**Background**

Owners of private and small hotel pools want the floor, walls and waterline cleaned without a mains cable in the water. The product is a cordless pool cleaning robot that scrubs, filters the water and carries its dirt out with it. The maker is a plastics moulder with its own toolroom and a hand assembly line, and plans 20,000 robots a year.

**Goals**

- Clean floors, climb vertical tiled walls and reach the waterline.
- Scrub a path at least 350 mm wide and travel at 0.4 m/s or more on the floor.
- At full power, pass at least 16 m³ of water an hour through a clean filter, and catch particles of 0.1 mm.
- Clean floors for 6 hours on one charge.
- Hold 6 kg of wet leaves and sand. The owner empties it from above, without tools.
- Let the owner follow and command it from a phone while it works under water.
- Let the owner change the brush with a screwdriver, without opening anything that keeps water from the electrics.

**Constraints**

- Depth to 3 m, protection IP68, in chlorinated or salt water and in full sun.
- At most 620 mm long, 480 mm wide and 290 mm high for the robot itself. At most 12.5 kg dry.
- One person lifts it out by a single handle while it is still full of water: 150 N.
- It charges from the maker's existing charger, 21 V and 3 A.
- The toolroom builds moulds with sliding cores, but none with collapsing or unscrewing cores.
- Assembly staff are semi-skilled, so no piece may need shimming or hand fitting.

The designer's answer:

**What holds a robot on a wall**

The wall is the hardest case. Friction must carry the robot's weight in water and its drag, so something has to press it against the tiles. A pump that draws in underneath and blows out of the top does this with the flow that the filter needs anyway. About 22 m³/h through 2,400 mm² of open grille leaves at 2.5 m/s, and 6.1 kg/s x 2.5 m/s gives 15 N.

That is little, so the robot must be nearly weightless in water. The parts are estimated at 10.2 kg, and with trapped air they displace about 9.9 litres. Some 3 N remain. A foam float between the basket well and the front shell provides the lift, high up so that the robot sinks upright. Vents in the lid, hood and rear shell let the air out.

Drag at 0.5 m/s is about 9 N (0.087 m² of front, coefficient 0.8). On the floor, with the pump at full speed, that needs a friction coefficient near 0.5. On the wall it would need 0.8, so the robot climbs at half speed, where drag falls to about 2 N and 0.4 is enough.

**Basket in front, machinery behind**

A pump above the basket would give the straightest water path. But the basket is 193 mm high from its door to the deck, and the pump from its lower end to the top of the grille takes another 142 mm. With 25 mm under the door that makes 360 mm, against 290 allowed. So the basket stands in front, and a sealed core with the pump on top stands behind it. Water enters through the basket's floor, passes the filter and crosses over the core to the propeller.

The core is layered: cells up to 66 mm above the pool floor, boards at 75 mm, drive motors centred at 100 mm and the cover at 138 mm.

**Two motors for four wheels**

A motor in each wheel would need four sealed shafts. One motor a side, with a toothed belt to the front wheel, needs two, and steers by the difference in speed. Pulleys of 40 and 24 teeth (1.67) match tyres of 158 and 95 mm (1.66), so neither tyre scrubs noticeably.

A motor on the rear axle's line would cut into the tray that carries the boards and stick out of the core's rear wall. A 14-tooth pinion inside a 70-tooth ring in the hub moves it 42 mm up and forward, and gives the reduction. The motor's 300 rpm becomes 60 rpm, or 0.50 m/s. Its 0.6 N m becomes 0.6 x 5 x 0.9 = 2.7 N m, or 34 N at each rear tyre. Grip runs out long before that.

Each wheel turns on two plastic bushes on a stub axle of 316 stainless. With 150 N on one front tyre, 42 mm out from the seat, the 8 mm shank sees 125 MPa. The rear axle plate is piloted on the motor cap's nose, which sets the gear centres without shims. The TPU belt is moulded 0.5% short, and the front axle slides 3 mm either way to tighten it. At the forward end the tyre clears the hood's end cheek by only about 0.2 mm, so the cheek must be cut back there or the slot shortened before release.

**A brush with its own drive**

A take-off from a front wheel would stop or reverse the brush with that wheel. A third gear motor of the same type sits in its own sealed pod. Brush and pod, with the motor cap on it, need 39 + 24 = 63 mm between centres, and a direct gear pair spans only 27.5 mm. An idler makes it 63.8 mm. The brush gets 0.6 x 30/14 x 0.9 = 1.16 N m at 140 rpm, or 30 N at the fin tips. Nine rubber rings scrub 393 mm.

**Pump and energy**

The charger's 21 V suits five lithium cells in series. Four in parallel give 18.5 V x 18 Ah = 333 Wh, or 55 W over six hours. The pump at its full 2,800 rpm takes an estimated 89 W, so floor mode runs it at about 2,050 rpm, where it takes about 35 W.

The three-bladed propeller is 60 mm across and runs with 1.3 to 1.4 mm round its tips. The stator is glued into a turned aluminium housing, whose top stands in the pumped water and is cooled by it. The shaft leaves through two lip seals.

**Keeping 3 m of water out**

All seals sit at round ports or in one gasket groove. The core tub is PC-ABS with outside ribs and a keel between the cell banks. Its cover is glass-filled PBT. Each gear motor cap holds gearbox, two seals and outer bush in one piece, so the shaft cannot be forced out of line. A valve in the cover lets every core be tested at 0.5 bar, the pressure at 5 m.

**Materials and moulds**

At 20,000 a year nearly every plastic piece is injection moulded. Walls are mostly 2 to 3.5 mm, drafted, with slides where openings face sideways. Thread-forming screws avoid moulded threads.

- ASA for shells, hood and lid, which stand in the sun.
- ABS for the chassis.
- PBT and acetal for wet gears and hubs, because they keep their size in water.
- PP for the basket, which is moulded over its mesh.
- Pressed EPDM for tyres and brush rings.
- 316 for screws and axles.

**Emptying and lifting**

Raising the lid's handle unhooks the basket, which lifts straight out. Two clips free its floor, or the fine bag comes out at the top. A ribbed silicone flap keeps the dirt in when the pump stops.

The rear handle's bar stands 85 mm behind the front edge of its feet. With screws 10 and 26 mm behind that edge, 150 N puts 150 x 85 x 26 / (2 x (10² + 26²)), about 210 N, on each rear screw, so they are 4.2 mm screws.

**Leads and radio**

Radio at 2.4 GHz does not pass through water, so the radio floats in a buoy on a 4.5 m line. Five cables leave the core through glands. Each has an in-line connector, so shells and hood come off while the core stays shut. No cable crosses a moving joint.

**Order of assembly**

1. The chassis gets its front axles and side handles.
2. The core is built, tested and screwed down.
3. Axle plates and pinions follow, then each pair of wheels with its belt already on.
4. Well, propeller, duct and grille go on.
5. The hood comes with its brush and pod, then the float, the shells and the basket.

For a new brush, both cheeks come off; one screw and a snap loop hold each. The right journal slips off and the shaft draws out to the left.

**Check against the brief**

The model does not yet have the changes called for above and below: it still has end cheeks close to the front tyres, the small basket, bag and well, the chassis and shells that fit them, a float sized for 10.2 kg, a rear handle sized for 150 N, cells of 4.5 Ah, and sunlit pieces of ABS, PC-ABS and PC.

- Walls and waterline: missed at the full design mass of 11.0 kg. With the same displacement the robot would weigh about 11 N in water, need a friction coefficient of (11 + 2) / 15 = 0.87 even at half speed, and slip. To come back to 3 N the float needs about 0.9 litre more foam. Where that fits has to be worked out with the larger shells, and the float's final size must be set once a robot has been weighed. At 10.2 kg the climb is still to be tested.
- Path: met, 393 mm against 350.
- Speed: 0.50 m/s at rated motor speed; grip to be tested, since at 2,050 rpm the jet presses with only about 8 N.
- Filtered flow: estimated at 19 m³/h at full power, to be tested. About an eighth of the pumped water slips past the filter.
- Particles: met by the 75 micron bag, for the water that passes through it. The bag holds only about 4.2 litres, so light leaves fill it well before 6 kg.
- Six hours: 333 / 55 = 6.05 h, to be tested. There is no reserve for ageing cells, so the pack needs cells of more than 4.5 Ah, or floor mode a lower draw. Filtered flow in that mode is nearer 14 m³/h.
- 6 kg of debris: missed when most of it is leaves, to be tested with sand. The door's nose is estimated to sag 1.5 mm. In 4.2 litres, 6 kg means 1.4 kg a litre, and wet leaves weigh less than 1, so basket, bag and well must grow before release. Float and core leave the well no room, so chassis and shells must grow with it.
- Emptying from above without tools: every motion is made by hand; whether the lid's three catches hold a basket with 6 kg in it is to be tested.
- Phone: provided for by the buoy; range to be tested.
- Brush change: met, two screws and no seal opened.
- 3 m and IP68: to be tested. The core's long walls are estimated to bend in by about 0.4 mm.
- Chlorine, salt and sun: not shown for every piece. Buoy and side handles are ABS, the rear handle is PC-ABS, and panel and label are PC. Sun embrittles all three plastics, so these pieces must change to ASA or another UV-stable grade. Chlorine can attack the acetal gears and front hubs, and salt water the anodised aluminium pump housing; a long soak must show that they last, or they need other materials.
- Size: met as drawn, 552 x 430 x 260 mm against 620 x 480 x 290; to be checked again with the larger basket.
- Mass: met as drawn, 11.0 kg; the larger basket and shells will add to it, and 12.5 kg is the limit.
- 150 N lift: missed. Robot and dirt alone weigh (11.0 + 6) x 9.81 = 167 N, and the water still inside as the robot leaves the pool comes on top. How much that is has to be worked out with the larger basket and well. Before release the handle must hold this whole weight, with the margin usual for a carrying handle. That doesn't lighten the lift, so the buyer must also be asked whether one person may lift more than 150 N. The handle is to be tested by a pull, which loads its screws, the rear shell and that shell's own screws in turn.
- Charger: met, 5 x 4.2 V = 21 V, and the socket is rated at 3 A, with two contacts a pole on the panel board.
- Moulds: met, sliding cores only.
- No shimming: met. Belt tension is the one setting made by hand, and creep of the TPU will call for it again.

design.py (build123d, millimetres) builds the pieces and their assembly, and ends with product, the parts list, where each made piece names the folder of its shop programs. Its other words: bodies: what moves as one, the first standing still; joins: how the copies of a body hold; joints: a tree, each at 0 in the pose drawn; couples: gears, screws, belts and cables; followers: pushed along until they touch; rolls: how it runs on the floor; cables: drawn only; order: each copy with the way it comes from, and how far; show: about six seconds of the product at work; along: threaded on before the wire is fixed; beside: lies by the product; bends: pressed aside as the other moves; limbs: a latch, tab or flap that bends as part of its piece; yearly: how many are made in a year; spec: the ratings, loads, sizes and flows of such a product; drives: what moves each axis; tools: tool points with their payload. Part 1 of 4:

FILE: design.py
"""Cordless pool cleaning robot. It faces -y; its left side is +x."""

import functools
import math

from build123d import *


WALL, DRAFT, LOW_DRAFT, SHUT_DRAFT = 3, 1.0, 0.6, 4  # the last where the halves of a mould shut on each other
CORNER, ROOT = 1.5, 0.8  # inside radii of the mouldings: where two walls meet, and at the foot of a rib or boss
GATE_SINK = 0.8  # room over a gate that faces another piece
SIDES = (1, -1)
UP, DOWN, LEFT, AFT = (0, 0, 1), (0, 0, -1), (1, 0, 0), (0, 1, 0)
TIGHT, STRETCH = 0.08, 0.98  # a pressed seat is so much under size; a tyre is so much of its rim
PILOT, CLEAR, BOSS = 2.8, 3.8, 7.6  # for 3.5 thread-forming screws
SMALL_PILOT, SMALL_CLEAR, SMALL_BOSS = 2.3, 3.2, 6.2  # for 2.9
BIG_PILOT, BIG_CLEAR = 3.3, 4.5  # for 4.2
SPIGOT, SQUEEZE, WASHER_T = 5, 0.85, 0.8  # rubber is held under washers, which spigots stop at this share of its thickness

# Axes, as (y, z)
REAR_R, FRONT_R, ROLLER_R, SCRUB = 79, 47.5, 39, 1.2  # the floor bends each fin of the brush back by SCRUB as it passes
REAR, FRONT, ROLLER = (180, REAR_R), (-128, FRONT_R), (-254, ROLLER_R - SCRUB)
PUMP_Y = 90

# Body skin: half outlines from nose to tail, each with its height and its share of the deck's slope
DECK_Z, DECK_SLOPE, SILL_Z, HALF = 218, 0.125, 80, 149.5
SKIN = [
    (70, 0, [(0, -264), (41, -263), (80, -254), (110, -230), (127, -192), (135, -152), (152, -116), (154, -66), (152, 2), (151, 62), (146, 128), (138, 188), (109, 214), (55, 219), (0, 220)]),
    (95, 0, [(0, -242), (38, -241), (75, -232), (104, -209), (122, -174), (131, -138), (149, -101), (152, -56), (150, 6), (148, 62), (144, 126), (137, 186), (108, 212), (54, 217), (0, 218)]),
    (125, 0, [(0, -217), (35, -215), (69, -206), (97, -184), (116, -151), (127, -117), (139, -80), (144, -40), (144, 14), (142, 62), (140, 122), (134, 180), (105, 205), (52, 210), (0, 211)]),
    (160, 0.25, [(0, -191), (32, -189), (63, -180), (90, -159), (109, -128), (121, -96), (129, -62), (133, -25), (134, 20), (133, 62), (133, 112), (126, 160), (96, 181), (48, 186), (0, 187)]),
    (190, 0.6, [(0, -171), (29, -169), (58, -159), (84, -139), (104, -110), (116, -79), (122, -48), (125, -14), (125, 24), (125, 62), (125, 104), (117, 139), (87, 152), (43, 156), (0, 157)]),
    (DECK_Z, 1, [(0, -153), (26, -150), (52, -140), (78, -121), (98, -94), (110, -64), (115, -35), (117, -5), (117, 28), (117, 62), (117, 100), (108, 130), (80, 143), (40, 148), (0, 149)]),
]
SEAM_Y, SEAM_LEAN, SEAM_GAP = 60, 3, 0.3
HEM = [(-290, 98.5), (-240, 98), (-205, 88), (-178, 86), (-152, 90), (-142, 89), (-133, SILL_Z), (300, SILL_Z)]  # lower edge of the shells
SENSOR_Z, SENSOR_D, SENSOR_RING = 170, 18, 30
SENSORS = [Plane((0, -184, SENSOR_Z), LEFT, (0, -1, 0.015)), Plane((-107, -128, SENSOR_Z), (0, -1, 0), (-1, 0, 0.015))]
LABEL_W, LABEL_H, LABEL_R, LABEL_T, NOSE_LEAN = 70, 34, 5.5, 0.25, 41
LABEL = Plane((0, -220, 118), LEFT, Vector(0, 0, 1).rotate(Axis.X, 90 - NOSE_LEAN))
LUG_X, LUG_W = 70, 8
NOSE_SCREWS, NOSE_SEAT = [(s * 22, -210) for s in SIDES], 112
DECK_SCREWS = [(s * 110, y) for y in (67, 85) for s in SIDES]
TONGUE_X, TONGUE_Y, TONGUE_SINK = (105.5, 113.8), (50, 72), 5.5
BARREL_R = 56
TAIL_SCREWS, TAIL_POCKET = [(s * 134, 230) for s in SIDES], 9
COLLAR, COLLAR_VENTS, TAIL_VENT = 8, (-30, 0, 30), (86, 142)  # the ledge round the lid's tail, and the vents in and beside it
LINE_AT, LINE_BOSS, LINE_LEAN = (108, 209), 27, 40
LINE = Plane((LINE_AT[0], LINE_AT[1] + 3, 136), Vector(AFT).rotate(Axis.X, -LINE_LEAN), Vector(UP).rotate(Axis.X, -LINE_LEAN))
PANEL_L, PANEL_W, PANEL_DEEP, PANEL_LEAN, PANEL_SCREW = 144, 30, 24, 20, 79
PANEL = Plane((0, 218, 152), LEFT, Vector(0, 0, 1).rotate(Axis.X, -PANEL_LEAN))
SWITCH_X, LEVER_X, SOCKET_X, SPEAKER_X, LAMPS_X = -54, 0, 56, -27, 27

# Handles and fenders
GRIP_Y, GRIP_FOOT, GRIP_IN = 100, 205, 97
GRIP_BAR, GRIP_END = 173, 196
GRIP_OUT = [(120, 60, 0), (109, GRIP_END, 54), (-109, GRIP_END, 54), (-120, 60, 0)]
GRIP_HOLE = [(GRIP_IN, 50, 0), (GRIP_IN, GRIP_BAR, 25), (-GRIP_IN, GRIP_BAR, 25), (-GRIP_IN, 50, 0)]
GRIP_SCREWS = [(s * 106.5, y) for y in (110, 126) for s in SIDES]
SIDE_TOP, SIDE_FOOT, SIDE_BAR, SIDE_SCREW_Z = 72, 52, 12, 66
SIDE_OUT = [(130, -62, 0), (186, -62, 18), (201, 86, 18), (130, 86, 0)]
SIDE_SCREWS = (SIDE_OUT[0][1] + SIDE_BAR / 2, SIDE_OUT[3][1] - SIDE_BAR / 2)
FENDER_R, FENDER_END, FENDER_ARC, GUARD_R, FENDER_SCREW_R, FENDER_SCREW_A = 86, 198, 37, 70, 50, 19

# Lid, its handle, and the basket
LID = [(0, -149), (43, -139), (76, -116), (99, -82), (109, -45), (111, -5), (110, 30), (102, 65), (83, 98), (47, 127), (0, 138)]
LID_MID, LID_R, LID_WALL = -6, 111, 2.2
BEVEL = [(1, 0), (0.988, 5.2), (0.957, 9.6), (0.916, 13), (0.86, 16.3), (0.78, 20.8), (0.68, 27)]  # share of the outline, height
CROWN, CROWN_ACROSS, CROWN_ALONG = 25.4, 520, 860  # its height and its two radii
CREASE, BAIL_Y, BAIL_GAP, BAIL_SWING, BAIL_PIN, BAIL_END = 0.81, -5, 0.4, 3, 3, 7.6
PIVOT = (3, DECK_Z + 11.5)
HOOK_X, HOOK_T = 101.8, 3
DETENT_X, DETENT_Y, DETENT_W, DETENT_T, DETENT_BITE, DETENT_EYE = 92, 55, 10, 1.5, 0.7, 4.6
VENTS = [(0, -128 + 15 * k) for k in range(3)]
DOME_VENT = (30, 235.5)  # behind the handle, on both sides
CHIMNEY_R, CHIMNEY_Z, LEDGE = 33.6, 256, 3.5
BASKET_WALL, DOOR_Z, BASKET_REAR = 2, 25, 39
BASKET_HALF = [(32, -138.5, 20), (75.5, -111, 40), (100, -61, 40), (100, BASKET_REAR, 20)]
BASKET_FOOT = DOOR_Z + BASKET_WALL
CATCHES = [(0, BASKET_HALF[0][1], -1), (60, BASKET_REAR, 1), (-60, BASKET_REAR, 1)]
DOOR_PIN, DOOR_PIN_D, KNUCKLE_X = (34.5, 24), 3, (50, 60)
CLIP_Y, CLIP_L, CLIP_X, CLIP_JAW, BEAD_AT, BEAD_L = -30, 30, 101.5, 12, 8, 9
GATE_TAB = 8  # basket and door are fed on a tab ahead of the left clip
INLET_Y, INLET_TOP = -84, 58
INLET = [(-52, INLET_Y + 16, 8), (-52, INLET_Y - 8, 10), (-22, INLET_Y - 18, 40), (22, INLET_Y - 18, 40), (52, INLET_Y - 8, 10), (52, INLET_Y + 16, 8)]
SPOUT_REAR = INLET_Y + 30
SPOUT = [(INLET[0][0], SPOUT_REAR, 5), *INLET[1:5], (INLET[-1][0], SPOUT_REAR, 5)]  # the door's inlet, with a box behind it
DOOR_LIP, DOOR_RIB, DOOR_RIBS_X, DOOR_RIBS_Y = 13, 18, (-50, -17, 17, 50), (SPOUT_REAR - 1.2, -40, -24)
FLAP_SCREWS, FLAP_ROOT, FLAP_T = [(s * 30, INLET_Y + 25) for s in SIDES], INLET_Y + 18, 1.2
FLAP_RIB, FLAP_RIBS = 6, (-46, -36, -24, -12, 0, 12, 24, 36, 46)
MESH_T, BAG_FLOOR = 0.2, BASKET_FOOT + DOOR_RIB + 0.5

# Chassis and well
FLOOR_Z, FLOOR_T, BOW_Y, BOW_X = 14, 3.5, -160, 128
FLOOR_TOP = FLOOR_Z + FLOOR_T
GATE_PAD = (0, 20, FLOOR_Z - SQUEEZE * WALL)
DRAIN_Y, DRAIN_SCREWS, WELL_SINK = -116, [(s * 18, -130) for s in SIDES], 1
BILGE_SLOTS = [(s * 124, y) for s in SIDES for y in (-10, 30)]
CHASSIS_HALF = [(BOW_X, BOW_Y, 10), (BOW_X, -108, 12), (HALF, -86, 24), (HALF, 250, 0)]
STRIP_Y, NOTCH_X = -54, 40
LEDGE_X, LEDGE_Y, LEDGE_Z, LEDGE_HEM, LEDGE_FALL = 182, (-62, 66), 36, 23, 9  # over each belt's lower run
STRIP_SCREWS = [(-75 + 30 * k, STRIP_Y) for k in range(6)]
WELL_WALL, WELL_REAR, SHELF_Z = 2.8, 45, 147
WELL_SCREWS = [(s * x, y) for x, y in ((86, -72), (92, 20)) for s in SIDES]
HOOD_SCREWS = [(s * x, -150) for x in (72, 106) for s in SIDES]
HORNS, HORN_D, HORN_END = [(s * y, z) for y, z in ((26, -10), (18, -40)) for s in SIDES], 8.4, 159  # bosses for an axle plate's screws, from the rear axle
PEG_Z, PEG_D, PLATE_PLAY = -28, 10, 0.6
TAKE_UP = 3  # a front axle slides so far each way, to set its belt
CROSS_RIB_Y, CROSS_RIB_Z, RIB_TOP, WELL_PINS = REAR[0] + 10, 58, 42, [(s * 90, -2) for s in SIDES]
FLOAT_Z, FLOAT_TOP, FLOAT_SLOPE, FLOAT_FRONT, FLOAT_END = SILL_Z + WALL, 155, 0.17, -164, 45

# Wheels; their pieces lie along z, measured from the robot's middle
STUB_END, STUB_SEAT, HUB_IN, HUB_OUT, STUB_TIP = 112, 154, 158, 198, 199.3
STUB_D, STUB_THREAD, STUB_FLATS, KEEPER_THREAD, KEEPER_DEEP, KEEPER_T, BUSH_OD = 9.8, 8, 14, 5, 10, 1.2, 12
NUT_SEAT, PLATE_T = BOW_X - FLOOR_T, 3
BELT_IN, BELT_W, BELT_T, BELT_TOOTH, BELT_LUG = 159.3, 16, 2.2, 2.5, 3
BELT_TEETH, REAR_TEETH, FRONT_TEETH, BELT_STRETCH = 98, 40, 24, 0.995  # the belt is so much of its path
WEB_IN, WEB_OUT = 175.6, 178.5
REAR_RIM, REAR_WALL, REAR_FACE, COVER_R, COVER_SCREW_R = 71.5, 201, 205, 57, 47
FLOOD_HOLES, FLOOD_D, FLOOD_R = 12, 4, 64  # in a rear hub's web, between belt and rim
FRONT_RIM, FRONT_FACE, CAP_R, CAP_HOLE, CAP_SCREW_R, CAP_SEAT, GROOVES = 38.5, 213, 42, 16, 23, 200, 30
WHEELBASE = math.dist(REAR, FRONT)
BELT_WAY = Vector(0, REAR[0] - FRONT[0], REAR[1] - FRONT[1]).normalized()


def belt_pitch():
    """The pitch at which the belt's teeth close round both pulleys."""
    pitch = 10
    for _ in range(20):
        step = (REAR_TEETH - FRONT_TEETH) * pitch / math.tau
        lean = math.asin(step / WHEELBASE)
        pitch = 2 * (WHEELBASE * math.cos(lean) + step * lean) / (BELT_TEETH - (REAR_TEETH + FRONT_TEETH) / 2)
    return pitch


PITCH = belt_pitch()
REAR_PITCH_R, FRONT_PITCH_R = (n * PITCH / math.tau for n in (REAR_TEETH, FRONT_TEETH))

# Drives: one gear motor and cap serve both sides and the roller
MODULE, PINION, RING, SHIFT, BACKLASH, FACE = 1.5, 14, 70, 0.3, 0.25, 8
MESH, MESH_A = MODULE * (RING - PINION) / 2, 60
MOTOR = (REAR[0] - MESH * math.sin(math.radians(MESH_A)), REAR[1] + MESH * math.cos(math.radians(MESH_A)))
MOTOR_D, GEARBOX_L, CAN_L, ENCODER_L, SHAFT_D, SHAFT_FLAT, SHAFT_FLATS, SHAFT_L, MOTOR_PCD, LEAD_OFF = 36, 33, 57, 10, 8, 7, 6, 63, 28, 6
PORT_X, PORT_R, PORT_BORE, PORT_EAR, PORT_T, SEAL_OD, SEAL_W = 112, 23, 19.4, 26.5, 3.2, 16, 7
NOSE_D, NOSE_L = 16, SHAFT_L - FACE - 1.3  # the cap's nose carries the shaft's bush
ROLL_MODULE, ROLL_PINION, IDLER, ROLL_GEAR, TRAIN_A = 1.25, 14, 29, 30, -4
TRAIN = Vector(0, 1, 0).rotate(Axis.X, TRAIN_A)
IDLER_AT, POD = ((ROLLER[0] + TRAIN.Y * n * ROLL_MODULE / 2, ROLLER[1] + TRAIN.Z * n * ROLL_MODULE / 2) for n in (ROLL_GEAR + IDLER, ROLL_GEAR + 2 * IDLER + ROLL_PINION))
POD_L, POD_POSTS = 117, (62, 104)

# Hood and roller
HOOD_END, HOOD_WALL_IN, CREST_END, CHEEK_OUT, GEAR_IN, STUD_D = 202, 199, 191, 215, 203.3, 10
GEAR_OUT, POD_X = CHEEK_OUT - WALL - 0.3, HOOD_END - NOSE_L
HOOD_VENTS = [(s * x, -247) for x in (48, 111) for s in SIDES]
CREST = [(-186, 30, 0), (-187, 66, 6), (-216, 74, 12), (-243, 99, 5), (-281, 99, 16), (-290, 30, 0)]
CREST_LOW = [(-186, 30, 0), (-187, 64, 6), (-216, 70, 12), (-246, 89, 5), (-282, 89, 10), (-290, 30, 0)]
HOOD_HEM = [(-320, 75), (-262, 75), (-225, 59), (-100, 59)]
CHEEK = [(-266, 55, 22), (*ROLLER, 25), (*IDLER_AT, 22.8), (*POD, 13.4), (-246, 70, 21), (-276, 77, 12)]
CHEEK_SCREW, CHEEK_TAB, CHEEK_TAB_T = (190, -210), HOOD_HEM[-1][1], 2.4
CHEEK_LOOP, CHEEK_BITE, CHEEK_DOWEL, DOWEL_D = (-272, 76), 0.8, (-277, 63), 4
RINGS, RING_L, SLIT, FINS, FIN_T, FIN_LEAN = 9, 43.8, 1.4, 14, 1.8, -22  # the fins trail
IDLER_GATE, JOURNAL_ROOT = 11, 0.5  # the gate's radius on the idler's web; the fillet that clears a journal's bush
CORE_R, CORE_L, KEYS, HEX, HEX_L, HEX_TIP, JOURNAL_D = 23, 388, 4, 10, 416, 9, 16

# Sealed core, battery and pump
TUB_X, TUB_FRONT, TUB_REAR, TUB_TOP, TUB_WALL, TUB_FLANGE = 104.5, 57.5, 180.5, 138, 3.5, 11
TUB = [(TUB_X, TUB_FRONT, 10), (TUB_X, TUB_REAR, 10), (-TUB_X, TUB_REAR, 10), (-TUB_X, TUB_FRONT, 10)]
TUB_FLOOR, COVER_TOP, TUB_MID = FLOOR_TOP + TUB_WALL, TUB_TOP + TUB_WALL, (TUB_FRONT + TUB_REAR) / 2
CORD, GROOVE_W, GROOVE_DEEP = 3, 3.8, 2.4
CORE_PITCH, END_SCREW_Y = 40, 109
CORE_SCREWS = [(CORE_PITCH * k, y) for k in range(-2, 3) for y in (TUB_FRONT - 6, TUB_REAR + 6)] + [(s * (TUB_X + 6), y) for s in SIDES for y in (66, END_SCREW_Y, 176)]
TUB_RIB, TUB_RIB_T, TUB_RIBS_X = 6, 1, [CORE_PITCH * k / 3 for k in range(-6, 7)]  # ribs outside the walls
KEEL_T, KEEL_TOP, KEEL_END, KEEL_R = 2.2, 36, 56, 16  # a rib between the cell banks, which sweeps up at both walls
TUB_FEET = [(s * 90, TUB_MID + k * 46) for s in SIDES for k in SIDES]
TUB_GUIDES = [*((s * (TUB_X + 1.1), TUB_MID + 8) for s in SIDES), *((s * 60, y) for s in SIDES for y in (TUB_FRONT - 1.1, TUB_REAR + 1.1))]
TRAY_LEGS, TRAY_SEAT = [(s * 89, TUB_MID + k * 24) for s in SIDES for k in SIDES], 32
CELL_D, CELL_L, CELL_BORE, CELL_PITCH, BANK_X, HOLDER_T, HOLDER_FLOOR, LINK_T = 21.5, 70.2, 21.7, 22.4, 41.5, 8, 1.2, 0.2  # a sleeved 21700 cell, 21.7 x 70.9 at most
HOLDER_L, HOLDER_H = 5 * CELL_PITCH, 2 * CELL_PITCH + 1.2
TRAY_Z, TRAY_T, BOARD_T = TUB_FLOOR + HOLDER_H, 2, 1.6
BOARD_Z = TRAY_Z + TRAY_T + 6
MAIN_BOARD, MAIN_Y, MAIN_HOLES = (160, 60), 94, [(x, y) for x in (-75, 0, 75) for y in (-25, 25)]
MAIN_SOCKETS = {"side sensor": (-68, 16), "front sensor": (-56, 16), "panel": (-36, 16), "right motor": (-12, 16), "left motor": (12, 16), "roller motor": (34, 16), "line": (54, 16), "electrodes": (66, 16),
                "supply": (-60, -20), "phases": (-26, -24), "halls": (22, -24)}
GUARD_BOARD, GUARD_AT, GUARD_HOLES = (70, 46), (-44, 151), [(x, y) for x in (-31, 31) for y in (-19, 19)]
GUARD_SOCKETS = {"pack": (-19, 17), "output": (-4, 17), "taps": (17, 17)}
PANEL_BOARD, PANEL_HOLES, PANEL_SOCKET, LAMP_PITCH, LENS_D = (36, 24), [(-14, 0), (14, 0)], 7.5, 7, 3
CONTROL_PINS = [("speaker", "SPEAKER_2"), ("speaker", "SPEAKER_1"), ("lever", "MODE"), ("lever", "GND"), ("switch", "POWER"), ("switch", "GND"), *[("socket", "GND")] * 2, *[("socket", "CHARGE")] * 2]  # one lead to a contact
RADIO_BOARD, RADIO_HOLES, RADIO_SOCKET = (70, 30), [(-30, 0), (30, 0)], (-21, 0)
GLAND_D, GLAND_Y, PLUG_L, PLUG_D, CLASP_Z, FLOAT_PLUG_Z = 12, 165, 60, 12, 90, 110
FLOAT_PLUGS = {"side sensor": (-123, 26), "front sensor": (-123, 0)}  # in-line connectors that stand in the float
CLASPS = {"roller motor": (123.5, 66, PLUG_D, -90), "line": (78, 201, PLUG_D, 0), "panel": (-78, 201, 16, 0)}  # and in the chassis: place, diameter, way of the slit
GLANDS, VALVE_X, ELECTRODES = (-85, -58, -29, 29, 58), 85, [(s * 7, GLAND_Y) for s in SIDES]
STATOR_D, STATOR_Z, STACK, STATOR_BORE, ROTOR_BORE, COIL = 50, 137, 8, 35, 26, 4
BEARING_D, BEARING_W, LOW_BEARING, TOP_BEARING, BELL_Z, BELL_EAR = 22, 7, 120, 154, 129, 32
BEARING_SEAT, TOP_SEAT, SEAL_Z, END_PLAY = BEARING_D - 0.04, BEARING_D - 0.01, TOP_BEARING + BEARING_W + 2, 0.3
TOWER_TOP, SOCKET_D, HOUSING_TOP, STATOR_SEAT = SEAL_Z + 2 * SEAL_W + 0.5, 55, 153.5, STATOR_D + 0.06
HOUSING_D = SOCKET_D - 0.4  # room for the scatter of the moulded socket; the O-ring centres the housing
HOUSING_RING, RING_Z, RING_GROOVE, HOUSING_KEY = 52, 147.5, 2.7, (4, 2)  # an O-ring 52 x 2; the key's width and height
ROTOR_SEAT, PROP_Z, PROP_H, PROP_R, PROP_THREAD, PROP_PITCH, PROP_DEEP, BLADES = 10, 204, 16, 30, 4, 0.7, 9, 3
BLADE_PITCH, BLADE_CHORDS = 62, ((5.5, 5.5), (16, 17), (PROP_R + 1, 32))  # advance a turn; chord at each radius
BLADE_T, BLADE_EDGE = 3.2, 0.8  # along the axis, at mid chord and at both edges
DUCT_R, DUCT_Z, DUCT_TOP, DUCT_EAR, DUCT_EARS, GRILLE_TOP = 31, 186, 254, 43, (-20, 40, 140, 200), 260
REBATE_R, REBATE_Z = DUCT_R + 1, DUCT_TOP - 2  # the grille sits in a rebate round the duct, so that the bore runs through

# Floating line, in-line connector and buoy
BUOY_L, BUOY_W, BUOY_H, LINE_D, BUOY_HOLE = 150, 52, 36, 6, 9
COIL_AT, COIL_R, COIL_TURNS = (-20, 470), 112, 5
BUOY, CONNECTOR = (COIL_AT[0] - 22, COIL_AT[1], BUOY_H / 2), (-25, 335, 10)


# ---------------------------------------------------------------- shapes that recur
def tan(degrees):
    return math.tan(math.radians(degrees))


def polar(r, degrees, x=0, y=0):
    return x + r * math.cos(math.radians(degrees)), y + r * math.sin(math.radians(degrees))


def deck(y, over=0):
    return DECK_Z + DECK_SLOPE * y + over


def both(half):
    """A whole outline from its left half."""
    return [*half, *((-p[0], *p[1:]) for p in half[::-1] if p[0])]


def outline(corners, inset=0, z=0):
    """A closed line through corners (x, y, radius), counter-clockwise, moved in by inset."""
    spots, ends = [Vector(c[0], c[1], z) for c in corners], []
    for k, spot in enumerate(spots):
        a, b = (spot - spots[k - 1]).normalized(), (spots[(k + 1) % len(spots)] - spot).normalized()
        turn = math.atan2(a.cross(b).Z, a.dot(b))
        inward = Vector(UP).cross(a + b).normalized()
        spot += inward * (inset / math.cos(turn / 2))
        r = max(corners[k][2] - math.copysign(1, turn) * inset, 0.5) if corners[k][2:] and corners[k][2] else 0
        run = r * abs(math.tan(turn / 2))
        ends.append((spot - a * run, spot + inward * math.copysign(r / math.cos(turn / 2) - r, turn), spot + b * run, r))
    edges = []
    for k, (a, mid, b, r) in enumerate(ends):
        edges += ([Edge.make_three_point_arc(a, mid, b)] if r else []) + [Edge.make_line(b, ends[(k + 1) % len(ends)][0])]
    return Wire(edges)


def round_about(circles):
    """The corners of the outline that runs round circles (x, y, radius), counter-clockwise."""
    normals = [math.atan2(b[1] - a[1], b[0] - a[0]) - math.acos((a[2] - b[2]) / math.dist(a[:2], b[:2])) for a, b in zip(circles, circles[1:] + circles[:1])]
    halves = [(normals[k] - normals[k - 1]) % math.tau / 2 for k in range(len(circles))]
    return [(*polar(r / math.cos(h), math.degrees(n - h), x, y), r) for (x, y, r), n, h in zip(circles, normals, halves)]


def oblong(length, width, r=0, x=0, y=0):
    return [(x + a * length / 2, y + b * width / 2, r) for a, b in ((1, -1), (1, 1), (-1, 1), (-1, -1))]


def prism(corners, start, end, draft=DRAFT, inset=0, on=Plane.XY):
    """The outline at height start, narrowing by draft on its way to end."""
    foot, way, lean = outline(corners, inset, start), Vector(0, 0, end - start), abs(end - start) * tan(draft)
    radii = [c[2] for c in corners if c[2:] and c[2]]
    if draft and (len(radii) == len(corners) or any(r < abs(inset) + abs(lean) + 0.5 for r in radii)):  # rounded all round, or a radius would run out
        return on * Solid.make_loft([foot, outline(corners, inset + lean, end)], ruled=True)
    form = Solid.extrude(Face(foot), way)
    return on * (form.draft(form.faces() - form.faces().filter_by(Plane.XY), Plane((0, 0, start), z_dir=way), draft) if draft else form)


def across(corners, start=-400, end=400, inset=0):
    """An outline in (y, z), run along x."""
    return prism(corners, start, end, 0, inset, Plane.YZ)


def below(line):
    """All that lies under a line in (y, z)."""
    return across([(line[0][0], -60), (line[-1][0], -60), *line[::-1]])


def under_deck(over=0):
    return below([(y, deck(y, over)) for y in (-400, 400)])


def block(x0, x1, y0, y1, z0, z1):
    return Solid.make_box(abs(x1 - x0), abs(y1 - y0), abs(z1 - z0), Plane((min(x0, x1), min(y0, y1), min(z0, z1))))


def rod(at, d, length, way=UP, draft=0):
    """A cylinder from at, or a cone that narrows by draft."""
    on = Plane(Vector(at), z_dir=way)
    return Solid.make_cone(d / 2, d / 2 - length * tan(draft), length, on) if draft else Solid.make_cylinder(d / 2, length, on)


def posts(spots, d, start, end, draft=0):
    """One along z at each spot, d across at start."""
    return [rod((x, y, start), d, abs(end - start), UP if end > start else DOWN, draft) for x, y in spots]


def gate_pocket(at, way=DOWN):
    """It takes up what is left of a neighbour's sprue."""
    return rod(at, 9, GATE_SINK, way, 45)


def level(edges, z):
    """Those of the edges that lie at height z."""
    return [e for e in edges if all(abs((e @ k).Z - z) < 0.01 for k in (0, 0.5, 1))]


def creases(solid, hollow, least=50):
    """A solid's sharp edges: its inside corners if hollow, else its outside ones."""
    found, faces_at = [], {edge: [] for edge in solid.edges()}
    for face in solid.faces():
        for edge in face.edges():
            faces_at[edge].append((face, edge))
    for edge, sides in faces_at.items():
        middle = edge @ 0.5
        normals = [face.normal_at(middle) for face, _ in sides]
        if len(normals) == 2 and normals[0].get_angle(normals[1]) > least and (normals[0].cross(normals[1]).dot(sides[0][1] % 0.5) < 0) == hollow:
            found.append(edge)
    return found


def pilots(spots, d, start, end):
    """Deep holes for thread-forming screws, drafted from their mouths at start."""
    return posts(spots, d + 0.1, start, end, LOW_DRAFT)


def turned(profile):
    """A profile (r, z, corner radius), turned about z."""
    return Solid.revolve(Plane.XZ * Face(outline(profile)), 360, Axis.Z)


def tube(inner, outer, start, end, draft=0):
    """A ring whose wall thins by draft from both sides toward end."""
    lean = abs(end - start) * tan(draft)
    return turned([(inner, start), (outer, start), (outer - lean, end), (inner + lean, end)])


def rib(a, b, root, tip, thick=1.6):
    """A rib from a to b in plan, thick at its tip and drafted toward its root."""
    on = Plane((*a, 0), (b[0] - a[0], b[1] - a[1], 0), UP)
    return prism(oblong(math.dist(a, b), thick, 0, math.dist(a, b) / 2), tip, root, -LOW_DRAFT, on=on)


def lug(a, b, width, start, end, draft):
    """A boss at b that is tied back to a."""
    on = Plane((*a, 0), (b[0] - a[0], b[1] - a[1], 0), UP)
    r, reach = width / 2, math.dist(a, b)
    return prism([(reach + r, -r, 0.9 * r), (reach + r, r, 0.9 * r), (0, r, 0), (0, -r, 0)], start, end, draft, on=on)


def gusset(y, inner, wall, low, high, thick=1.8):
    """A rib across the floor at y that rises from low at x = inner to high at the wall."""
    side = [(inner - math.copysign(2, wall), FLOOR_Z), (wall, FLOOR_Z), (wall, high), (wall - math.copysign(8, wall), high), (inner, low)]
    return prism(side, -y - 5, -y + 5, 0, on=Plane.XZ) & rib((inner, y), (wall, y), FLOOR_Z + 1, high, thick)


def loop(spots):
    """A smooth closed line, as its left and its right half."""
    line = Edge.make_spline([Vector(p) for p in spots], periodic=True, parameters=list(range(len(spots) + 1)))
    return Wire([line.trim(0, 0.5), line.trim(0.5, 1)])


def inward(spots, k):
    way = Vector(spots[(k + 1) % len(spots)]) - Vector(spots[k - 1])
    return Vector(-way.Y, way.X, 0).normalized()


def involute(module, teeth, shift=0, inner=False):
    """The outline of a 20 degree spur gear with a tooth on +x; for an inner gear, that of its gaps."""
    pitch_r, angle = module * teeth / 2, math.radians(20)
    base = pitch_r * math.cos(angle)
    root, tip = pitch_r + module * (shift - (0.95 if inner else 1.25)), pitch_r + module * (shift + (1.25 if inner else 1))
    thick = module * (math.pi / 2 + 2 * shift * math.tan(angle)) + (BACKLASH if inner else -BACKLASH) / 2

    def half(r):
        roll = math.acos(min(base / r, 1))
        return math.degrees(thick / 2 / pitch_r + math.tan(angle) - angle - math.tan(roll) + roll)

    start, edges = max(root, base), []
    for a in (360 * k / teeth for k in range(teeth)):
        rise, fall = ([Vector(polar(r, a + s * half(r))) for r in (start, (start + tip) / 2, tip)] for s in (-1, 1))
        foot, heel, on = (Vector(polar(root, b)) for b in (a - half(root), a + half(root), a + 360 / teeth - half(root)))
        stems = [Edge.make_line(foot, rise[0]), Edge.make_line(fall[0], heel)] if start > root else []
        edges += [*stems[:1], Edge.make_three_point_arc(*rise), Edge.make_line(rise[2], fall[2]), Edge.make_three_point_arc(*fall[::-1]), *stems[1:], Edge.make_line(heel, on)]
    return Face(Wire(edges))


def flatted(d, flat, start, end, draft=0):
    """A shaft's section with one flat, which faces +x."""
    return posts([(0, 0)], d, start, end, draft)[0] & prism(oblong(2 * flat - d + 20, 20, 0, -10), start, end, draft)


def pinion_bore(start):
    """It is pressed on the two flats of a gear motor's shaft, up to their shoulder; it has a lead-in."""
    d, flats = SHAFT_D - TIGHT, SHAFT_FLATS - TIGHT
    lead = rod((0, 0, start), d + 0.6, 0.6, UP, 30) & prism(oblong(flats + 0.6, 20), start, start + 0.6, 30)
    return (rod((0, 0, start), d, FACE) & prism(oblong(flats, 20), start, start + FACE, 0)) + lead


def nose_d(z):
    """A motor cap's nose is so thick, z from the cap's face."""
    return NOSE_D + 2 * (NOSE_L - z) * tan(LOW_DRAFT)


def tapped(d, pitch, deep, top):
    """A blind tapped hole, drilled 2 deeper than its thread."""
    r = (d - pitch) / 2
    return turned([(0, top - deep - 2 - r * tan(31)), (r, top - deep - 2), (r, top - deep), (d / 2, top - deep), (d / 2, top), (0, top)])


def hexagon(flats):
    return [polar(flats / math.sqrt(3), 60 * k) for k in range(6)]


# ---------------------------------------------------------------- the body
@functools.cache
def skin(inset=0):
    """The body's outer shape, or what lies inset within it."""
    rows = [[Vector(x, y, z + share * DECK_SLOPE * y) for x, y in both(half)] for z, share, half in SKIN]
    wires = []
    for i, row in enumerate(rows):
        spots = []
        for k, spot in enumerate(row):
            rise, way = rows[min(i + 1, len(rows) - 1)][k] - rows[max(i - 1, 0)][k], inward(row, k)
            way.Z = SKIN[i][1] * DECK_SLOPE * way.Y
            normal = rise.cross(row[(k + 1) % len(row)] - row[k - 1]).normalized()
            spots.append(spot + way * (inset / abs(way.dot(normal))))
        wires.append(loop(spots))
    return Solid.make_loft(wires) & under_deck(-inset) if inset else Solid.make_loft(wires)


def lid_line(share=1, inset=0, over=0, z=None):
    """The lid's outline, scaled and inset, on the deck or level at z."""
    spots = [Vector(x * share, LID_MID + (y - LID_MID) * share) for x, y in both(LID)]
    spots = [p + inward(spots, k) * inset for k, p in enumerate(spots)]
    return loop([(p.X, p.Y, deck(p.Y, over) if z is None else z) for p in spots])


def opening():
    return Solid.make_loft([lid_line(1, LEDGE, -8), lid_line(1, LEDGE, 2)], ruled=True)


def ahead(gap=0):
    """All that lies in front of the seam between the shells."""
    return across([(-400, -50), *((SEAM_Y + gap + (deck(SEAM_Y) - z) * tan(SEAM_LEAN), z) for z in (-50, 350)), (-400, 350)])


def label_recess(inset=0):
    return prism(oblong(LABEL_W + 1, LABEL_H + 1, 6), -inset, 6, -50, -inset * 0.4, LABEL)


@functools.cache
def front_form(inset=0):
    with BuildPart() as form:
        add(skin(inset) & ahead(inset))
        for face in SENSORS:  # each sensor looks out of a level boss, over a scoop
            r = SENSOR_RING / 2 - inset
            boss = Solid.make_loft([outline([(w + 2, -45, 0), (w, w, 0.95 * w), (-w, w, 0.95 * w), (-w - 2, -45, 0)], 0, z) for w, z in ((r + 5, -36), (r, -inset))], ruled=True)
            add(face * boss.fillet(4 - inset, boss.faces().sort_by(Axis.Z)[-1].edges().filter_by(lambda e: e.center().Y > -44)))
            if not inset:
                fillet(form.edges(Select.NEW), 10)
            add(face * rod((0, 0, -inset), SENSOR_RING + 1 + 2 * inset, 50, UP, -12), mode=Mode.SUBTRACT)
            if not inset:
                fillet([e for e in form.edges(Select.NEW) if face.to_local_coords(e.center()).Z > 0.5], 2)
        add(label_recess(inset), mode=Mode.SUBTRACT)
    return form.part


def make_front_shell():
    with BuildPart() as shell:
        add(front_form())
        room = front_form(WALL).solid()
        add(room.fillet(CORNER, [e for e in creases(room, False, 20) if e.center().Z > deck(e.center().Y, -WALL - 0.1) and e.center().Y < SEAM_Y - 1]), mode=Mode.SUBTRACT)
        notches = [prism(oblong(LUG_W + 6, 60, 4, s * LUG_X, -247), 90, 130, -DRAFT) for s in SIDES]  # the hood's lugs reach in here
        add([below(HEM), opening(), *notches], mode=Mode.SUBTRACT)
        root, tip = TONGUE_Y
        catches = [across([(y, deck(y, h)) for y, h in ((-8, -WALL), (2, -WALL), (2, -0.2), (-8, -0.2))], s * (HOOK_X - 0.6), s * 110) for s in SIDES]  # for the basket handle's hooks
        tongues = [across([(y, deck(y, h)) for y, h in ((root, -TONGUE_SINK), (tip, -TONGUE_SINK), (tip, -WALL), (SEAM_Y, -WALL), (SEAM_Y, -1), (root, -1))], *(s * x for x in TONGUE_X)) for s in SIDES]  # under the rear shell
        add([*catches, *tongues, (Part() + posts(NOSE_SCREWS, BOSS, NOSE_SEAT, 140, -DRAFT) - label_recess(WALL / 2)) & skin(WALL / 2)])
        eyes = [face * rod((0, 0, -WALL - 0.5), SENSOR_D + 0.3, 6) for face in SENSORS]
        add(pilots(NOSE_SCREWS, PILOT, NOSE_SEAT, NOSE_SEAT + 12) + posts(DECK_SCREWS[:2], CLEAR, 210, 240) + eyes, mode=Mode.SUBTRACT)
    return shell.part


def make_label():
    with BuildPart() as label:
        with BuildSketch():
            RectangleRounded(LABEL_W, LABEL_H, LABEL_R)
        extrude(amount=LABEL_T)
    return label.part


def barrel_ends(past=0):
    return prism(oblong(2 * (HALF + past), 300, 0, 0, REAR[0]), SILL_Z - 10, 260, LOW_DRAFT, -10 * tan(LOW_DRAFT))


@functools.cache
def rear_form(inset=0):
    with BuildPart() as form:
        add(skin(inset) - ahead(SEAM_GAP - inset))
        add(rod((-160, *REAR), 2 * (BARREL_R - inset), 320, LEFT) & barrel_ends(inset))  # barrel between the rear wheels
        plinth = prism(oblong(PANEL_L + 30, 54, 14, 0, 208), 175, 70, -2, inset) & PANEL * block(-200, 200, -100, 100, -150, -inset)  # under the panel
        seat = rod((*LINE_AT, 155), LINE_BOSS - 2 * inset, 60, DOWN, -DRAFT) & LINE * block(-80, 80, -80, 80, -100, -inset)  # for the line's gland
        for boss in (plinth.solid(), seat.solid()):
            add(boss.fillet(CORNER, boss.faces().sort_by(Axis.Z)[-1].edges()) if inset else boss)
        collar = Solid.make_loft([lid_line(1, inset - COLLAR - out, z=z) for z, out in ((195, 1.2), (265, -0.8))], ruled=True)
        add(prism(oblong(400, 120, 1, 0, GRIP_Y + 59.5), GRIP_FOOT - inset, 260, -DRAFT, -inset) - collar, mode=Mode.SUBTRACT)  # the handle stands on this step, which leaves room for the hand
        add([lug((x, y + 30), (x, y), TAIL_POCKET + 2 * inset, SILL_Z + WALL - 1.2 * inset, 140, -DRAFT) for x, y in TAIL_SCREWS], mode=Mode.SUBTRACT)  # pockets for the tail screws
    return form.part


FENDER_SCREWS = [polar(FENDER_SCREW_R, 90 + s * FENDER_SCREW_A) for s in SIDES]
FENDER_BOSS, FENDER_TAB, FENDER_LEAN = 12, FENDER_SCREW_A + 7, 3  # the halves of its mould shut along its leaning edge


def fender_pilots(s, d=PILOT + 0.1):
    return [rod((s * HALF, REAR[0] + y, REAR[1] + z), d, FENDER_BOSS, (-s, 0, 0), LOW_DRAFT) for y, z in FENDER_SCREWS]


def make_rear_shell():
    middle = PANEL.from_local_coords((0, 0, -WALL / 2))
    with BuildPart() as shell:
        add(rear_form())
        fillet([e for e in creases(shell.solid(), True) if e.length > 25 and (level([e], GRIP_FOOT) or e.center().Z < REAR[1] + BARREL_R + 10)], ROOT)  # the handle's step, and the barrel's roots
        fillet([e for e in creases(shell.solid(), True, 30) if e.length > 40 and e.center().Z < 110], ROOT)  # and the plinth's
        room = rear_form(WALL).solid()
        add(room.fillet(1.2, [e for e in creases(room, False) if e.center().Z > GRIP_FOOT - 2 * WALL and e.center().Y > SEAM_Y + 5]), mode=Mode.SUBTRACT)
        add([below(HEM), opening()], mode=Mode.SUBTRACT)
        sides = [[(y - 3.3, z - 3.4, 3.2), (y + 3.3, z - 3.4, 3.2), (y + 3.5, z + 10, 0), (y - 3.5, z + 10, 0)] for y, z in ((REAR[0] + y, REAR[1] + z) for y, z in FENDER_SCREWS)]
        add([across(side, s * 130, s * HALF) & rod((-160, *REAR), 2 * BARREL_R - 2, 320, LEFT) & prism(oblong(40, 200, 0, s * (HALF - FENDER_BOSS + 20.2), REAR[0] + y), REAR[1] + z - 4, REAR[1] + z + 12, -LOW_DRAFT)
             for s in SIDES for side, (y, z) in zip(sides, FENDER_SCREWS)])  # bosses for the fenders, which lift off with the shell
        holes = fender_pilots(1) + fender_pilots(-1) + posts(TAIL_SCREWS, CLEAR, SILL_Z - 1, SILL_Z + 4) + posts(DECK_SCREWS, CLEAR, 215, 240) + posts(GRIP_SCREWS, BIG_CLEAR, GRIP_FOOT - 4, GRIP_FOOT + 1)
        holes += [prism(oblong(PANEL_L + 1, PANEL_W + 0.2, 5, 0, middle.Y), 138, 165, 0), *posts([(s * PANEL_SCREW, middle.Y) for s in SIDES], 4.2, 144, 156)]
        holes += [rod(LINE.from_local_coords((0, 0, -WALL / 2)) - (0, 0, 9), GLAND_D + 0.6, 18)]
        screw_seats = [rod((x, y, deck(y, -0.5)), 7.2, 3) for x, y in DECK_SCREWS]
        vents = [Pos(s * TAIL_VENT[0], TAIL_VENT[1]) * Rot(0, 0, s * 11) * prism(oblong(7, 40, 3.4), 170, 240, 0) for s in SIDES]  # they let the air out as the robot sinks
        vents += [Pos(x, LID[-1][1] + 3.2 - x * x / 200) * Rot(0, 0, -0.55 * x) * prism(oblong(12, 2.2, 1), 230, 240, 0) for x in COLLAR_VENTS]
        add(holes + screw_seats + vents, mode=Mode.SUBTRACT)
    return shell.part


GRIP_HEM = [(GRIP_Y - 20, GRIP_FOOT), (146, GRIP_FOOT), (170, 222), (230, 225)]


@functools.cache
def grip_form(inset=0):
    top = deck(GRIP_END + 4)
    return (prism(GRIP_OUT, top, 195, -6, inset + 1) - prism(GRIP_HOLE, top, 195, DRAFT, -inset)) & under_deck(-inset) & prism(oblong(300, 200, 0, 0, GRIP_Y + 100), 190, 250, LOW_DRAFT, inset)


def make_rear_handle():
    with BuildPart() as handle:
        add(grip_form())
        fillet(handle.faces().sort_by(Axis.Z)[-1].edges().filter_by(lambda e: e.center().Y > GRIP_Y + 2), 4.5)
        room = grip_form(WALL).solid()
        add(room.fillet(CORNER, room.faces().sort_by(Axis.Z)[-1].edges()), mode=Mode.SUBTRACT)
        ribs = [rib((x, GRIP_BAR - 3), (x, GRIP_END + 4), 245, 228) for x in (-60, -20, 20, 60)]
        add((Part() + posts(GRIP_SCREWS, 8, GRIP_FOOT, 245, -LOW_DRAFT) + ribs) & grip_form(2))
        add(below(GRIP_HEM), mode=Mode.SUBTRACT)
        add([post & under_deck(-2) for post in pilots(GRIP_SCREWS, BIG_PILOT, GRIP_FOOT, 245)], mode=Mode.SUBTRACT)
    return handle.part


@functools.cache
def chassis_form(inset=0):
    side = [(BOW_Y - 2, 140, 0), (BOW_Y - 2, FLOOR_Z, 16), (REAR[0] + BARREL_R - 2, FLOOR_Z, 48), (REAR[0] + BARREL_R + 2, 140, 0)]
    front = [(-HALF - 1, 140, 0), (-HALF - 1, FLOOR_Z, 14), (HALF + 1, FLOOR_Z, 14), (HALF + 1, 140, 0)]
    return prism(both(CHASSIS_HALF), SILL_Z, 0, DRAFT, inset) & across(side, inset=inset) & prism(front, -300, 300, 0, inset, Plane.XZ)


def flutes(width, top):
    """Hollows in the chassis' front wall, cored from below, whose roofs carry the hood."""
    return [lug((x, y - 18), (x, y), width, top, -20, -DRAFT) for x, y in HOOD_SCREWS]


def horns(s, d, start, end, draft):
    """On side s, one for each screw of the axle plate; they run along x from start."""
    return [rod((s * start, REAR[0] + y, REAR[1] + z), d, abs(end - start), (math.copysign(1, s * (end - start)), 0, 0), draft) for y, z in HORNS]


def level_slot(at, d, reach, start, end):
    """A slot along y, d wide, that runs through along x."""
    return across(oblong(d + 2 * reach, d, d / 2 - 0.01, *at), start, end)


def chassis_notches():
    """They pass the rear axles' hubs and the roller motor's cable."""
    def notch(at, half, foot):
        return [(at - half - 2, 90, 0), (at - half, foot, half * 0.8), (at + half, foot, half * 0.8), (at + half + 2, 90, 0)]
    return [*(across(notch(REAR[0], 9, 69), s * 144, s * 152) for s in SIDES), prism(notch(NOTCH_X, 4, 67), -BOW_Y - 6, 5 - BOW_Y, 0, on=Plane.XZ)]


SIDE_SEAT = HALF - FLOOR_T - (SILL_Z - SIDE_SCREW_Z) * tan(DRAFT)


def ledge_roof(s, sink=0):
    """All that lies under the top of the belt's ledge on side s."""
    return prism([(s * HALF / 2, 0), (s * 2 * HALF, 0), *((s * x, LEDGE_Z - sink - (x - HALF) * tan(LEDGE_FALL)) for x in (2 * HALF, HALF / 2))], -100, 100, 0, on=Plane.XZ)


def belt_ledge(s):
    plan = oblong(2 * LEDGE_X, LEDGE_Y[1] - LEDGE_Y[0], 8, 0, sum(LEDGE_Y) / 2)
    return (prism(plan, LEDGE_Z + 2, LEDGE_HEM) & ledge_roof(s)) - (prism(plan, LEDGE_HEM, LEDGE_Z + 2, DRAFT, 2.4) & ledge_roof(s, 2.4)) - chassis_form(1) - posts([(s * (HALF + 3), 0)], 3, 0, SILL_Z)  # with a vent


def clasp(x, y, d, way):
    """A slit tube that grips an in-line connector; the lead leaves through the slit."""
    top = CLASP_Z + 8
    slit = prism(oblong(20, 7.5, 0, 10), FLOOR_Z, top, -LOW_DRAFT).rotate(Axis.Z, way)
    return Pos(x, y) * (rod((0, 0, top), d + 3, top - FLOOR_Z - 1, DOWN, -LOW_DRAFT) - rod((0, 0, top), d + 0.16, top, DOWN, LOW_DRAFT) - slit)


def rear_beam():
    """A rib between the rear axles, which rises toward each; it turns in to both clasps that stand behind it."""
    (x, y), top = CLASPS["line"][:2], SILL_Z - 3
    plan = both([(x - y + CROSS_RIB_Y, CROSS_RIB_Y, 3), (x, y, 3), (x + y - CROSS_RIB_Y, CROSS_RIB_Y, 3), (HALF + 5, CROSS_RIB_Y, 0), (HALF + 5, 260, 0)])
    web = prism(plan, top, FLOOR_Z + 1, -LOW_DRAFT, -0.8) - prism(plan, top, FLOOR_Z + 1, LOW_DRAFT, 0.8)
    over = prism(both([(108, CROSS_RIB_Z), (HALF - 10, top), (HALF - 10, SILL_Z)]), -260, 0, 0, on=Plane.XZ)
    return (web - over - [rod((x, y, 0), d + 1.4, CLASP_Z) for x, y, d, _ in CLASPS.values()]) & chassis_form(1)


def chassis_ribs():
    ribs = []
    for s in SIDES:
        ribs += [rib((s * 112, y), (s * (HALF - 2.5), y), FLOOR_Z + 1, RIB_TOP, 1.8) for y in (-30, 10, 50, 110)]
        ribs += [rib((s * 135, y + k * 9), (s * (HALF - 2), y + k * 9), FLOOR_Z + 1, SILL_Z - 2) for y in SIDE_SCREWS for k in SIDES]  # beside the handle's screws
        ribs += [gusset(FRONT[0] + 15, s * 86, s * (BOW_X - 2), 24, SILL_Z - 3)]  # the front axle stands between it and the bow's corner
        ribs += [gusset(REAR[0] - 10.5, s * 108, s * (HALF - 2), 30, SILL_Z - 3)]  # and the rear axle between this and the beam
    return [web & chassis_form(1) for web in ribs]


WELL_GATE, TUB_GATE = (0, 36, FLOOR_TOP), (0, TUB_MID, FLOOR_TOP)

def make_chassis():
    outside = block(-200, 200, -200, 300, 0, SILL_Z - 5) - chassis_form(1)
    with BuildPart() as chassis:
        add(chassis_form())
        room = chassis_form(FLOOR_T).solid()
        add(room.fillet(CORNER, [e for e in creases(room, False) if e.center().Z < SILL_Z - 1]), mode=Mode.SUBTRACT)
        add([*chassis_ribs(), *(flute & chassis_form(1) for flute in flutes(16, SILL_Z)), rear_beam()])
        fillet(chassis.edges(Select.NEW).filter_by(lambda e: e.center().Z < SILL_Z - 3.1 and not level([e], RIB_TOP)), ROOT)
        add([*(clasp(*place) - outside for place in CLASPS.values()), prism(INLET, DOOR_Z - 0.3, FLOOR_Z + 1, -DRAFT), *(belt_ledge(s) for s in SIDES)])
        roots = chassis.edges(Select.NEW)
        fillet(level(roots, FLOOR_TOP) + [e for e in roots if e.center().Z > LEDGE_HEM + 0.1 and abs(e.center().X) > HALF - FLOOR_T], ROOT)  # the inlet, the clasp that the beam doesn't brace, and the ledges
        add([*flutes(10.6, SILL_Z - WALL), prism(INLET, DOOR_Z, 0, -DRAFT, BASKET_WALL) + prism(INLET, FLOOR_Z + 2, FLOOR_Z, -40, BASKET_WALL)], mode=Mode.SUBTRACT)  # the inlet has a flared mouth
        bosses = posts(HOOD_SCREWS, BOSS - 1.2, SILL_Z - 11, SILL_Z - 1, -DRAFT) + [lug((x, y + 6), (x, y), BOSS - 0.6, SILL_Z, 30, -LOW_DRAFT) & chassis_form(1) for x, y in TAIL_SCREWS]
        bosses += posts(TUB_GUIDES, 4.4, FLOOR_TOP, FLOOR_TOP + 5, 12) + posts(WELL_PINS, 4, FLOOR_TOP, FLOOR_TOP + 4.5, 6)  # cones that locate the core and the well
        bosses += posts(STRIP_SCREWS + DRAIN_SCREWS, SMALL_BOSS, DOOR_Z - 1, FLOOR_Z + 1, -DRAFT)
        bosses += posts(STRIP_SCREWS, SPIGOT, FLOOR_Z, FLOOR_Z - SQUEEZE * WALL) + posts(DRAIN_SCREWS, SPIGOT, FLOOR_Z, FLOOR_Z - SQUEEZE * FLAP_T)
        bosses += [rod(GATE_PAD, 7, SQUEEZE * WALL, UP, -45)]  # the sprue is cut off here
        holes = pilots(HOOD_SCREWS + TAIL_SCREWS, PILOT, SILL_Z, SILL_Z - 11) + posts(TAIL_SCREWS, CLEAR, SILL_Z - 11, 30, -LOW_DRAFT)
        holes += pilots(STRIP_SCREWS + DRAIN_SCREWS, SMALL_PILOT, FLOOR_Z - WALL, DOOR_Z) + posts(WELL_SCREWS + TUB_FEET, CLEAR, 0, FLOOR_TOP + 1) + posts(WELL_SCREWS, 7.4, 0, FLOOR_Z + WELL_SINK)
        holes += [rod(Vector(GATE_PAD) + (0, 0, FLOOR_T), 4, SQUEEZE * WALL, UP, -45), *chassis_notches(), gate_pocket(WELL_GATE), gate_pocket(TUB_GATE)]
        for s in SIDES:
            bosses += [level_slot(FRONT, 26, TAKE_UP, s * (BOW_X - 2), s * BOW_X)]  # seat of the front axle's post
            holes += [prism(oblong(4, 17 + 2 * TAKE_UP, 0, s * (NUT_SEAT - 2.04), FRONT[0]), FRONT[1] - 8.5, SILL_Z, -0.52)]  # seat of its washer
            bosses += horns(s, HORN_D, HORN_END, HALF - 2.5, -DRAFT)
            holes += [level_slot(FRONT, STUB_THREAD + 0.2, TAKE_UP, s * (NUT_SEAT - 1), s * (BOW_X + 1))]
            holes += [*horns(s, BIG_PILOT + 0.15, HORN_END, HALF - 5.5, LOW_DRAFT), level_slot((REAR[0], REAR[1] + PEG_Z), PEG_D + 0.1, PLATE_PLAY, s * (HALF - 5.5), s * HALF)]
            holes += [rod((s * (SIDE_SEAT - 1), y, SIDE_SCREW_Z), BIG_CLEAR, 6, (s, 0, 0)) for y in SIDE_SCREWS]
            holes += [prism(oblong(24, 4, 1.9, s * 108, CROSS_RIB_Y + 5), FLOOR_Z, FLOOR_TOP + 4)]  # drains behind the beam
        add(bosses)
        add(holes, mode=Mode.SUBTRACT)
        with BuildSketch(Plane.XY.offset(FLOOR_Z)):  # slots that drain the well and the hull
            with Locations((0, DRAIN_Y)):
                with GridLocations(38, 6, 2, 3):
                    SlotOverall(34, 3)
            with Locations(*BILGE_SLOTS):
                SlotOverall(28, 5, rotation=90)
        extrude(amount=FLOOR_T, taper=DRAFT, mode=Mode.SUBTRACT)
    return chassis.part


def make_floor_strip():
    length, thick = 190, WALL
    with BuildPart() as strip:
        add(across([(-6, 0), (-6, -thick), (5, -thick), (9, 2 - FLOOR_Z), (10.6, 2 - FLOOR_Z), (7.5, 0)], -length / 2, length / 2))
        add(posts([(x, 0) for x, _ in STRIP_SCREWS], SPIGOT + 0.2, -thick, 0), mode=Mode.SUBTRACT)
    return strip.part


DRAIN_FLAP = oblong(82, 31, 4, 0, DRAIN_Y - 5)


def make_drain_flap():
    with BuildPart() as flap:
        add(prism(DRAIN_FLAP, 0, FLAP_T, 0))
        add(posts(DRAIN_SCREWS, SPIGOT + 0.2, 0, FLAP_T), mode=Mode.SUBTRACT)
    return flap.part


def make_float():
    """It lies between the well and the front shell, so that the robot sinks upright and weighs about 3 N under water."""
    with BuildPart() as foam:
        add(skin(WALL + 0.5) & prism(both([(170, FLOAT_FRONT), (170, FLOAT_END)]), FLOAT_Z, 190, 2))
        split(bisect_by=Plane((0, 0, FLOAT_TOP), z_dir=(-FLOAT_SLOPE, 0, 1)), keep=Keep.BOTTOM)
        add(Solid.make_loft([lid_line(1, -0.3, z=FLOAT_Z - 1), lid_line(1, -2.2, z=191)], ruled=True), mode=Mode.SUBTRACT)
        add(posts(HOOD_SCREWS, 10, FLOAT_Z, FLOAT_Z + 4, 5) + posts(FLOAT_PLUGS.values(), PLUG_D - 1.4, FLOAT_Z, FLOAT_TOP, -LOW_DRAFT), mode=Mode.SUBTRACT)
    return foam.part


def well_form(inset=0):
    line = LEDGE - 0.5 - WELL_WALL + inset
    with BuildPart() as form:
        add(Solid.make_loft([lid_line(1, line + 2.4, z=FLOOR_TOP + inset), lid_line(1, line, -WALL + inset)], ruled=True))
        add(across([(WELL_REAR - inset - 1.6, 0, 0), (200, 0, 0), (200, SHELF_Z + inset, 0), (WELL_REAR - inset, SHELF_Z + inset, 1 + inset)]), mode=Mode.SUBTRACT)  # steps over the core
        fillet([*form.edges(Select.NEW).filter_by(lambda e: abs(e.center().X) > 1), *level(form.edges(), FLOOR_TOP + inset)], CORNER + WELL_WALL - inset)
    return form.part


DUCT_SCREWS = [polar(DUCT_EAR, a, 0, PUMP_Y) for a in DUCT_EARS]


def make_well():
    with BuildPart() as well:
        add(well_form())
        for s in SIDES:  # ears for the shells' screws
            add(prism(oblong(30, 28, 4, s * 99.3, 76), 215, 240, 0) & under_deck(-WALL) - under_deck(-8))
        add([post & under_deck(-WALL - 1) for post in posts(DECK_SCREWS, BOSS, 209, 240, -DRAFT)])
        add(well_form(WELL_WALL), mode=Mode.SUBTRACT)
        for s in SIDES:  # room for the front shell's tongues
            add(block(s * 100, s * 120, 49, 72.5, 200, 240) - under_deck(-TONGUE_SINK), mode=Mode.SUBTRACT)
        add(posts(WELL_SCREWS, BOSS, DOOR_Z - 0.3, FLOOR_TOP + 1, -DRAFT) + posts(DUCT_SCREWS, BOSS, DUCT_Z, SHELF_Z + 1, -LOW_DRAFT))
        fillet(well.edges(Select.NEW), ROOT)
        add(prism(both([(35, -135, 10), (80, -86, 10), (80, 30, 10)]), 0, DOOR_Z, 0) - posts(WELL_SCREWS, BOSS + 4, 0, DOOR_Z), mode=Mode.SUBTRACT)  # open floor
        guide = [(98.5, FLOOR_TOP + 1), (112, FLOOR_TOP + 1), (112, 100), (99, 60)]
        guides = [prism([(s * x, z) for x, z in guide], -y - 5, -y + 5, 0, on=Plane.XZ) & rib((s * 90, y), (s * 115, y), FLOOR_TOP, 100, 1.2) for s in SIDES for y in (-9, 17)]
        add((Part() + guides) & well_form(1))  # ribs that guide the basket
        fillet(well.edges(Select.NEW).filter_by(lambda e: e.center().Z < 99), 0.6)
        add(posts([(0, PUMP_Y)], SOCKET_D + 6.2, SHELF_Z - 1, SHELF_Z + 4) + posts(WELL_PINS, 4.2, FLOOR_TOP, FLOOR_TOP + WALL), mode=Mode.SUBTRACT)
        add(posts(WELL_SCREWS, PILOT, 0, DOOR_Z) + pilots(DECK_SCREWS, PILOT, 226, 208), mode=Mode.SUBTRACT)
        add(pilots(DUCT_SCREWS, PILOT, DUCT_Z, DUCT_Z - 12) + posts(DUCT_SCREWS, 3.8, DUCT_Z - 12, SHELF_Z - 1, -LOW_DRAFT), mode=Mode.SUBTRACT)
    return well.part


def side_form(inset=0):
    hole = [(120, SIDE_OUT[0][1], 0), *SIDE_OUT[1:3], (120, SIDE_OUT[3][1], 0)]
    return prism(SIDE_OUT, SIDE_TOP - inset, SIDE_FOOT - inset, -DRAFT, inset) - prism(hole, SIDE_TOP + 1, SIDE_FOOT - 4, DRAFT, SIDE_BAR - inset) - chassis_form()


@functools.cache
def make_left_handle():
    with BuildPart() as handle:
        add(side_form())
        fillet(handle.faces().sort_by(Axis.Z)[-1].edges().filter_by(lambda e: e.center().X > HALF + 1), 2.5)
        add(side_form(WALL) - block(0, HALF + 15, -100, 100, SIDE_SCREW_Z - 5, 100), mode=Mode.SUBTRACT)
        gusset = prism([(HALF - 2, SIDE_TOP - 1), (HALF + 16, SIDE_TOP - 1), (HALF - 2, SILL_Z)], -100, 100, 0, on=Plane.XZ) - chassis_form()
        add([gusset & rib((HALF - 3, y), (HALF + 17, y), SIDE_TOP - 1, SILL_Z, WALL) for y in SIDE_SCREWS])
        add([rod((HALF - 2, y, SIDE_SCREW_Z), BIG_PILOT + 0.15, 16, LEFT, LOW_DRAFT) for y in SIDE_SCREWS], mode=Mode.SUBTRACT)
    return handle.part


def make_right_handle():
    with BuildPart() as handle:
        add(make_left_handle())
        mirror(about=Plane.YZ, mode=Mode.REPLACE)
    return handle.part


def wedge(a, b, start=138, end=170, draft=DRAFT):
    """What lies between two angles about z."""
    return prism([(0, 0), *(polar(300, a + (b - a) * k / 4) for k in range(5))], start, end, draft)


def fender_form(inset=0):
    """A drum over the wheel whose inner end flares down to the barrel."""
    foot = Vector(0, 0, 146.5 + inset * 1.1)
    flare = Solid.make_cone(BARREL_R - 10, BARREL_R + 140, 72, Plane(foot - (0, 0, 4.8))).rotate(Axis(foot, LEFT), -8)
    drum = flare & rod((0, 0, FENDER_END + inset), 2 * (FENDER_R - inset), 75, DOWN, LOW_DRAFT)
    return drum.fillet(9 - inset, [e for e in drum.edges() if e.geom_type == GeomType.BSPLINE])


def fender_bore():
    return rod((0, 0, HALF + PLATE_T), 2 * BARREL_R + 0.8, 60, DOWN, -LOW_DRAFT)


def fender_edge(start=130, end=210):
    """The fender's outline, seen along the axle; it cuts the drum square to its wall."""
    edge = [(GUARD_R, 1, 0), (*polar(GUARD_R + 3.4, 18), 40), (*polar(GUARD_R + 1, 40), 0), *((*polar(r, 90 - FENDER_ARC), 0) for r in (FENDER_R - 4, 130)), (0, 150, 0)]
    return prism(both(edge), start, end, FENDER_LEAN, (start - 143) * tan(FENDER_LEAN))


def fender_tab():
    return wedge(90 - FENDER_TAB, 90 + FENDER_TAB, draft=SHUT_DRAFT)
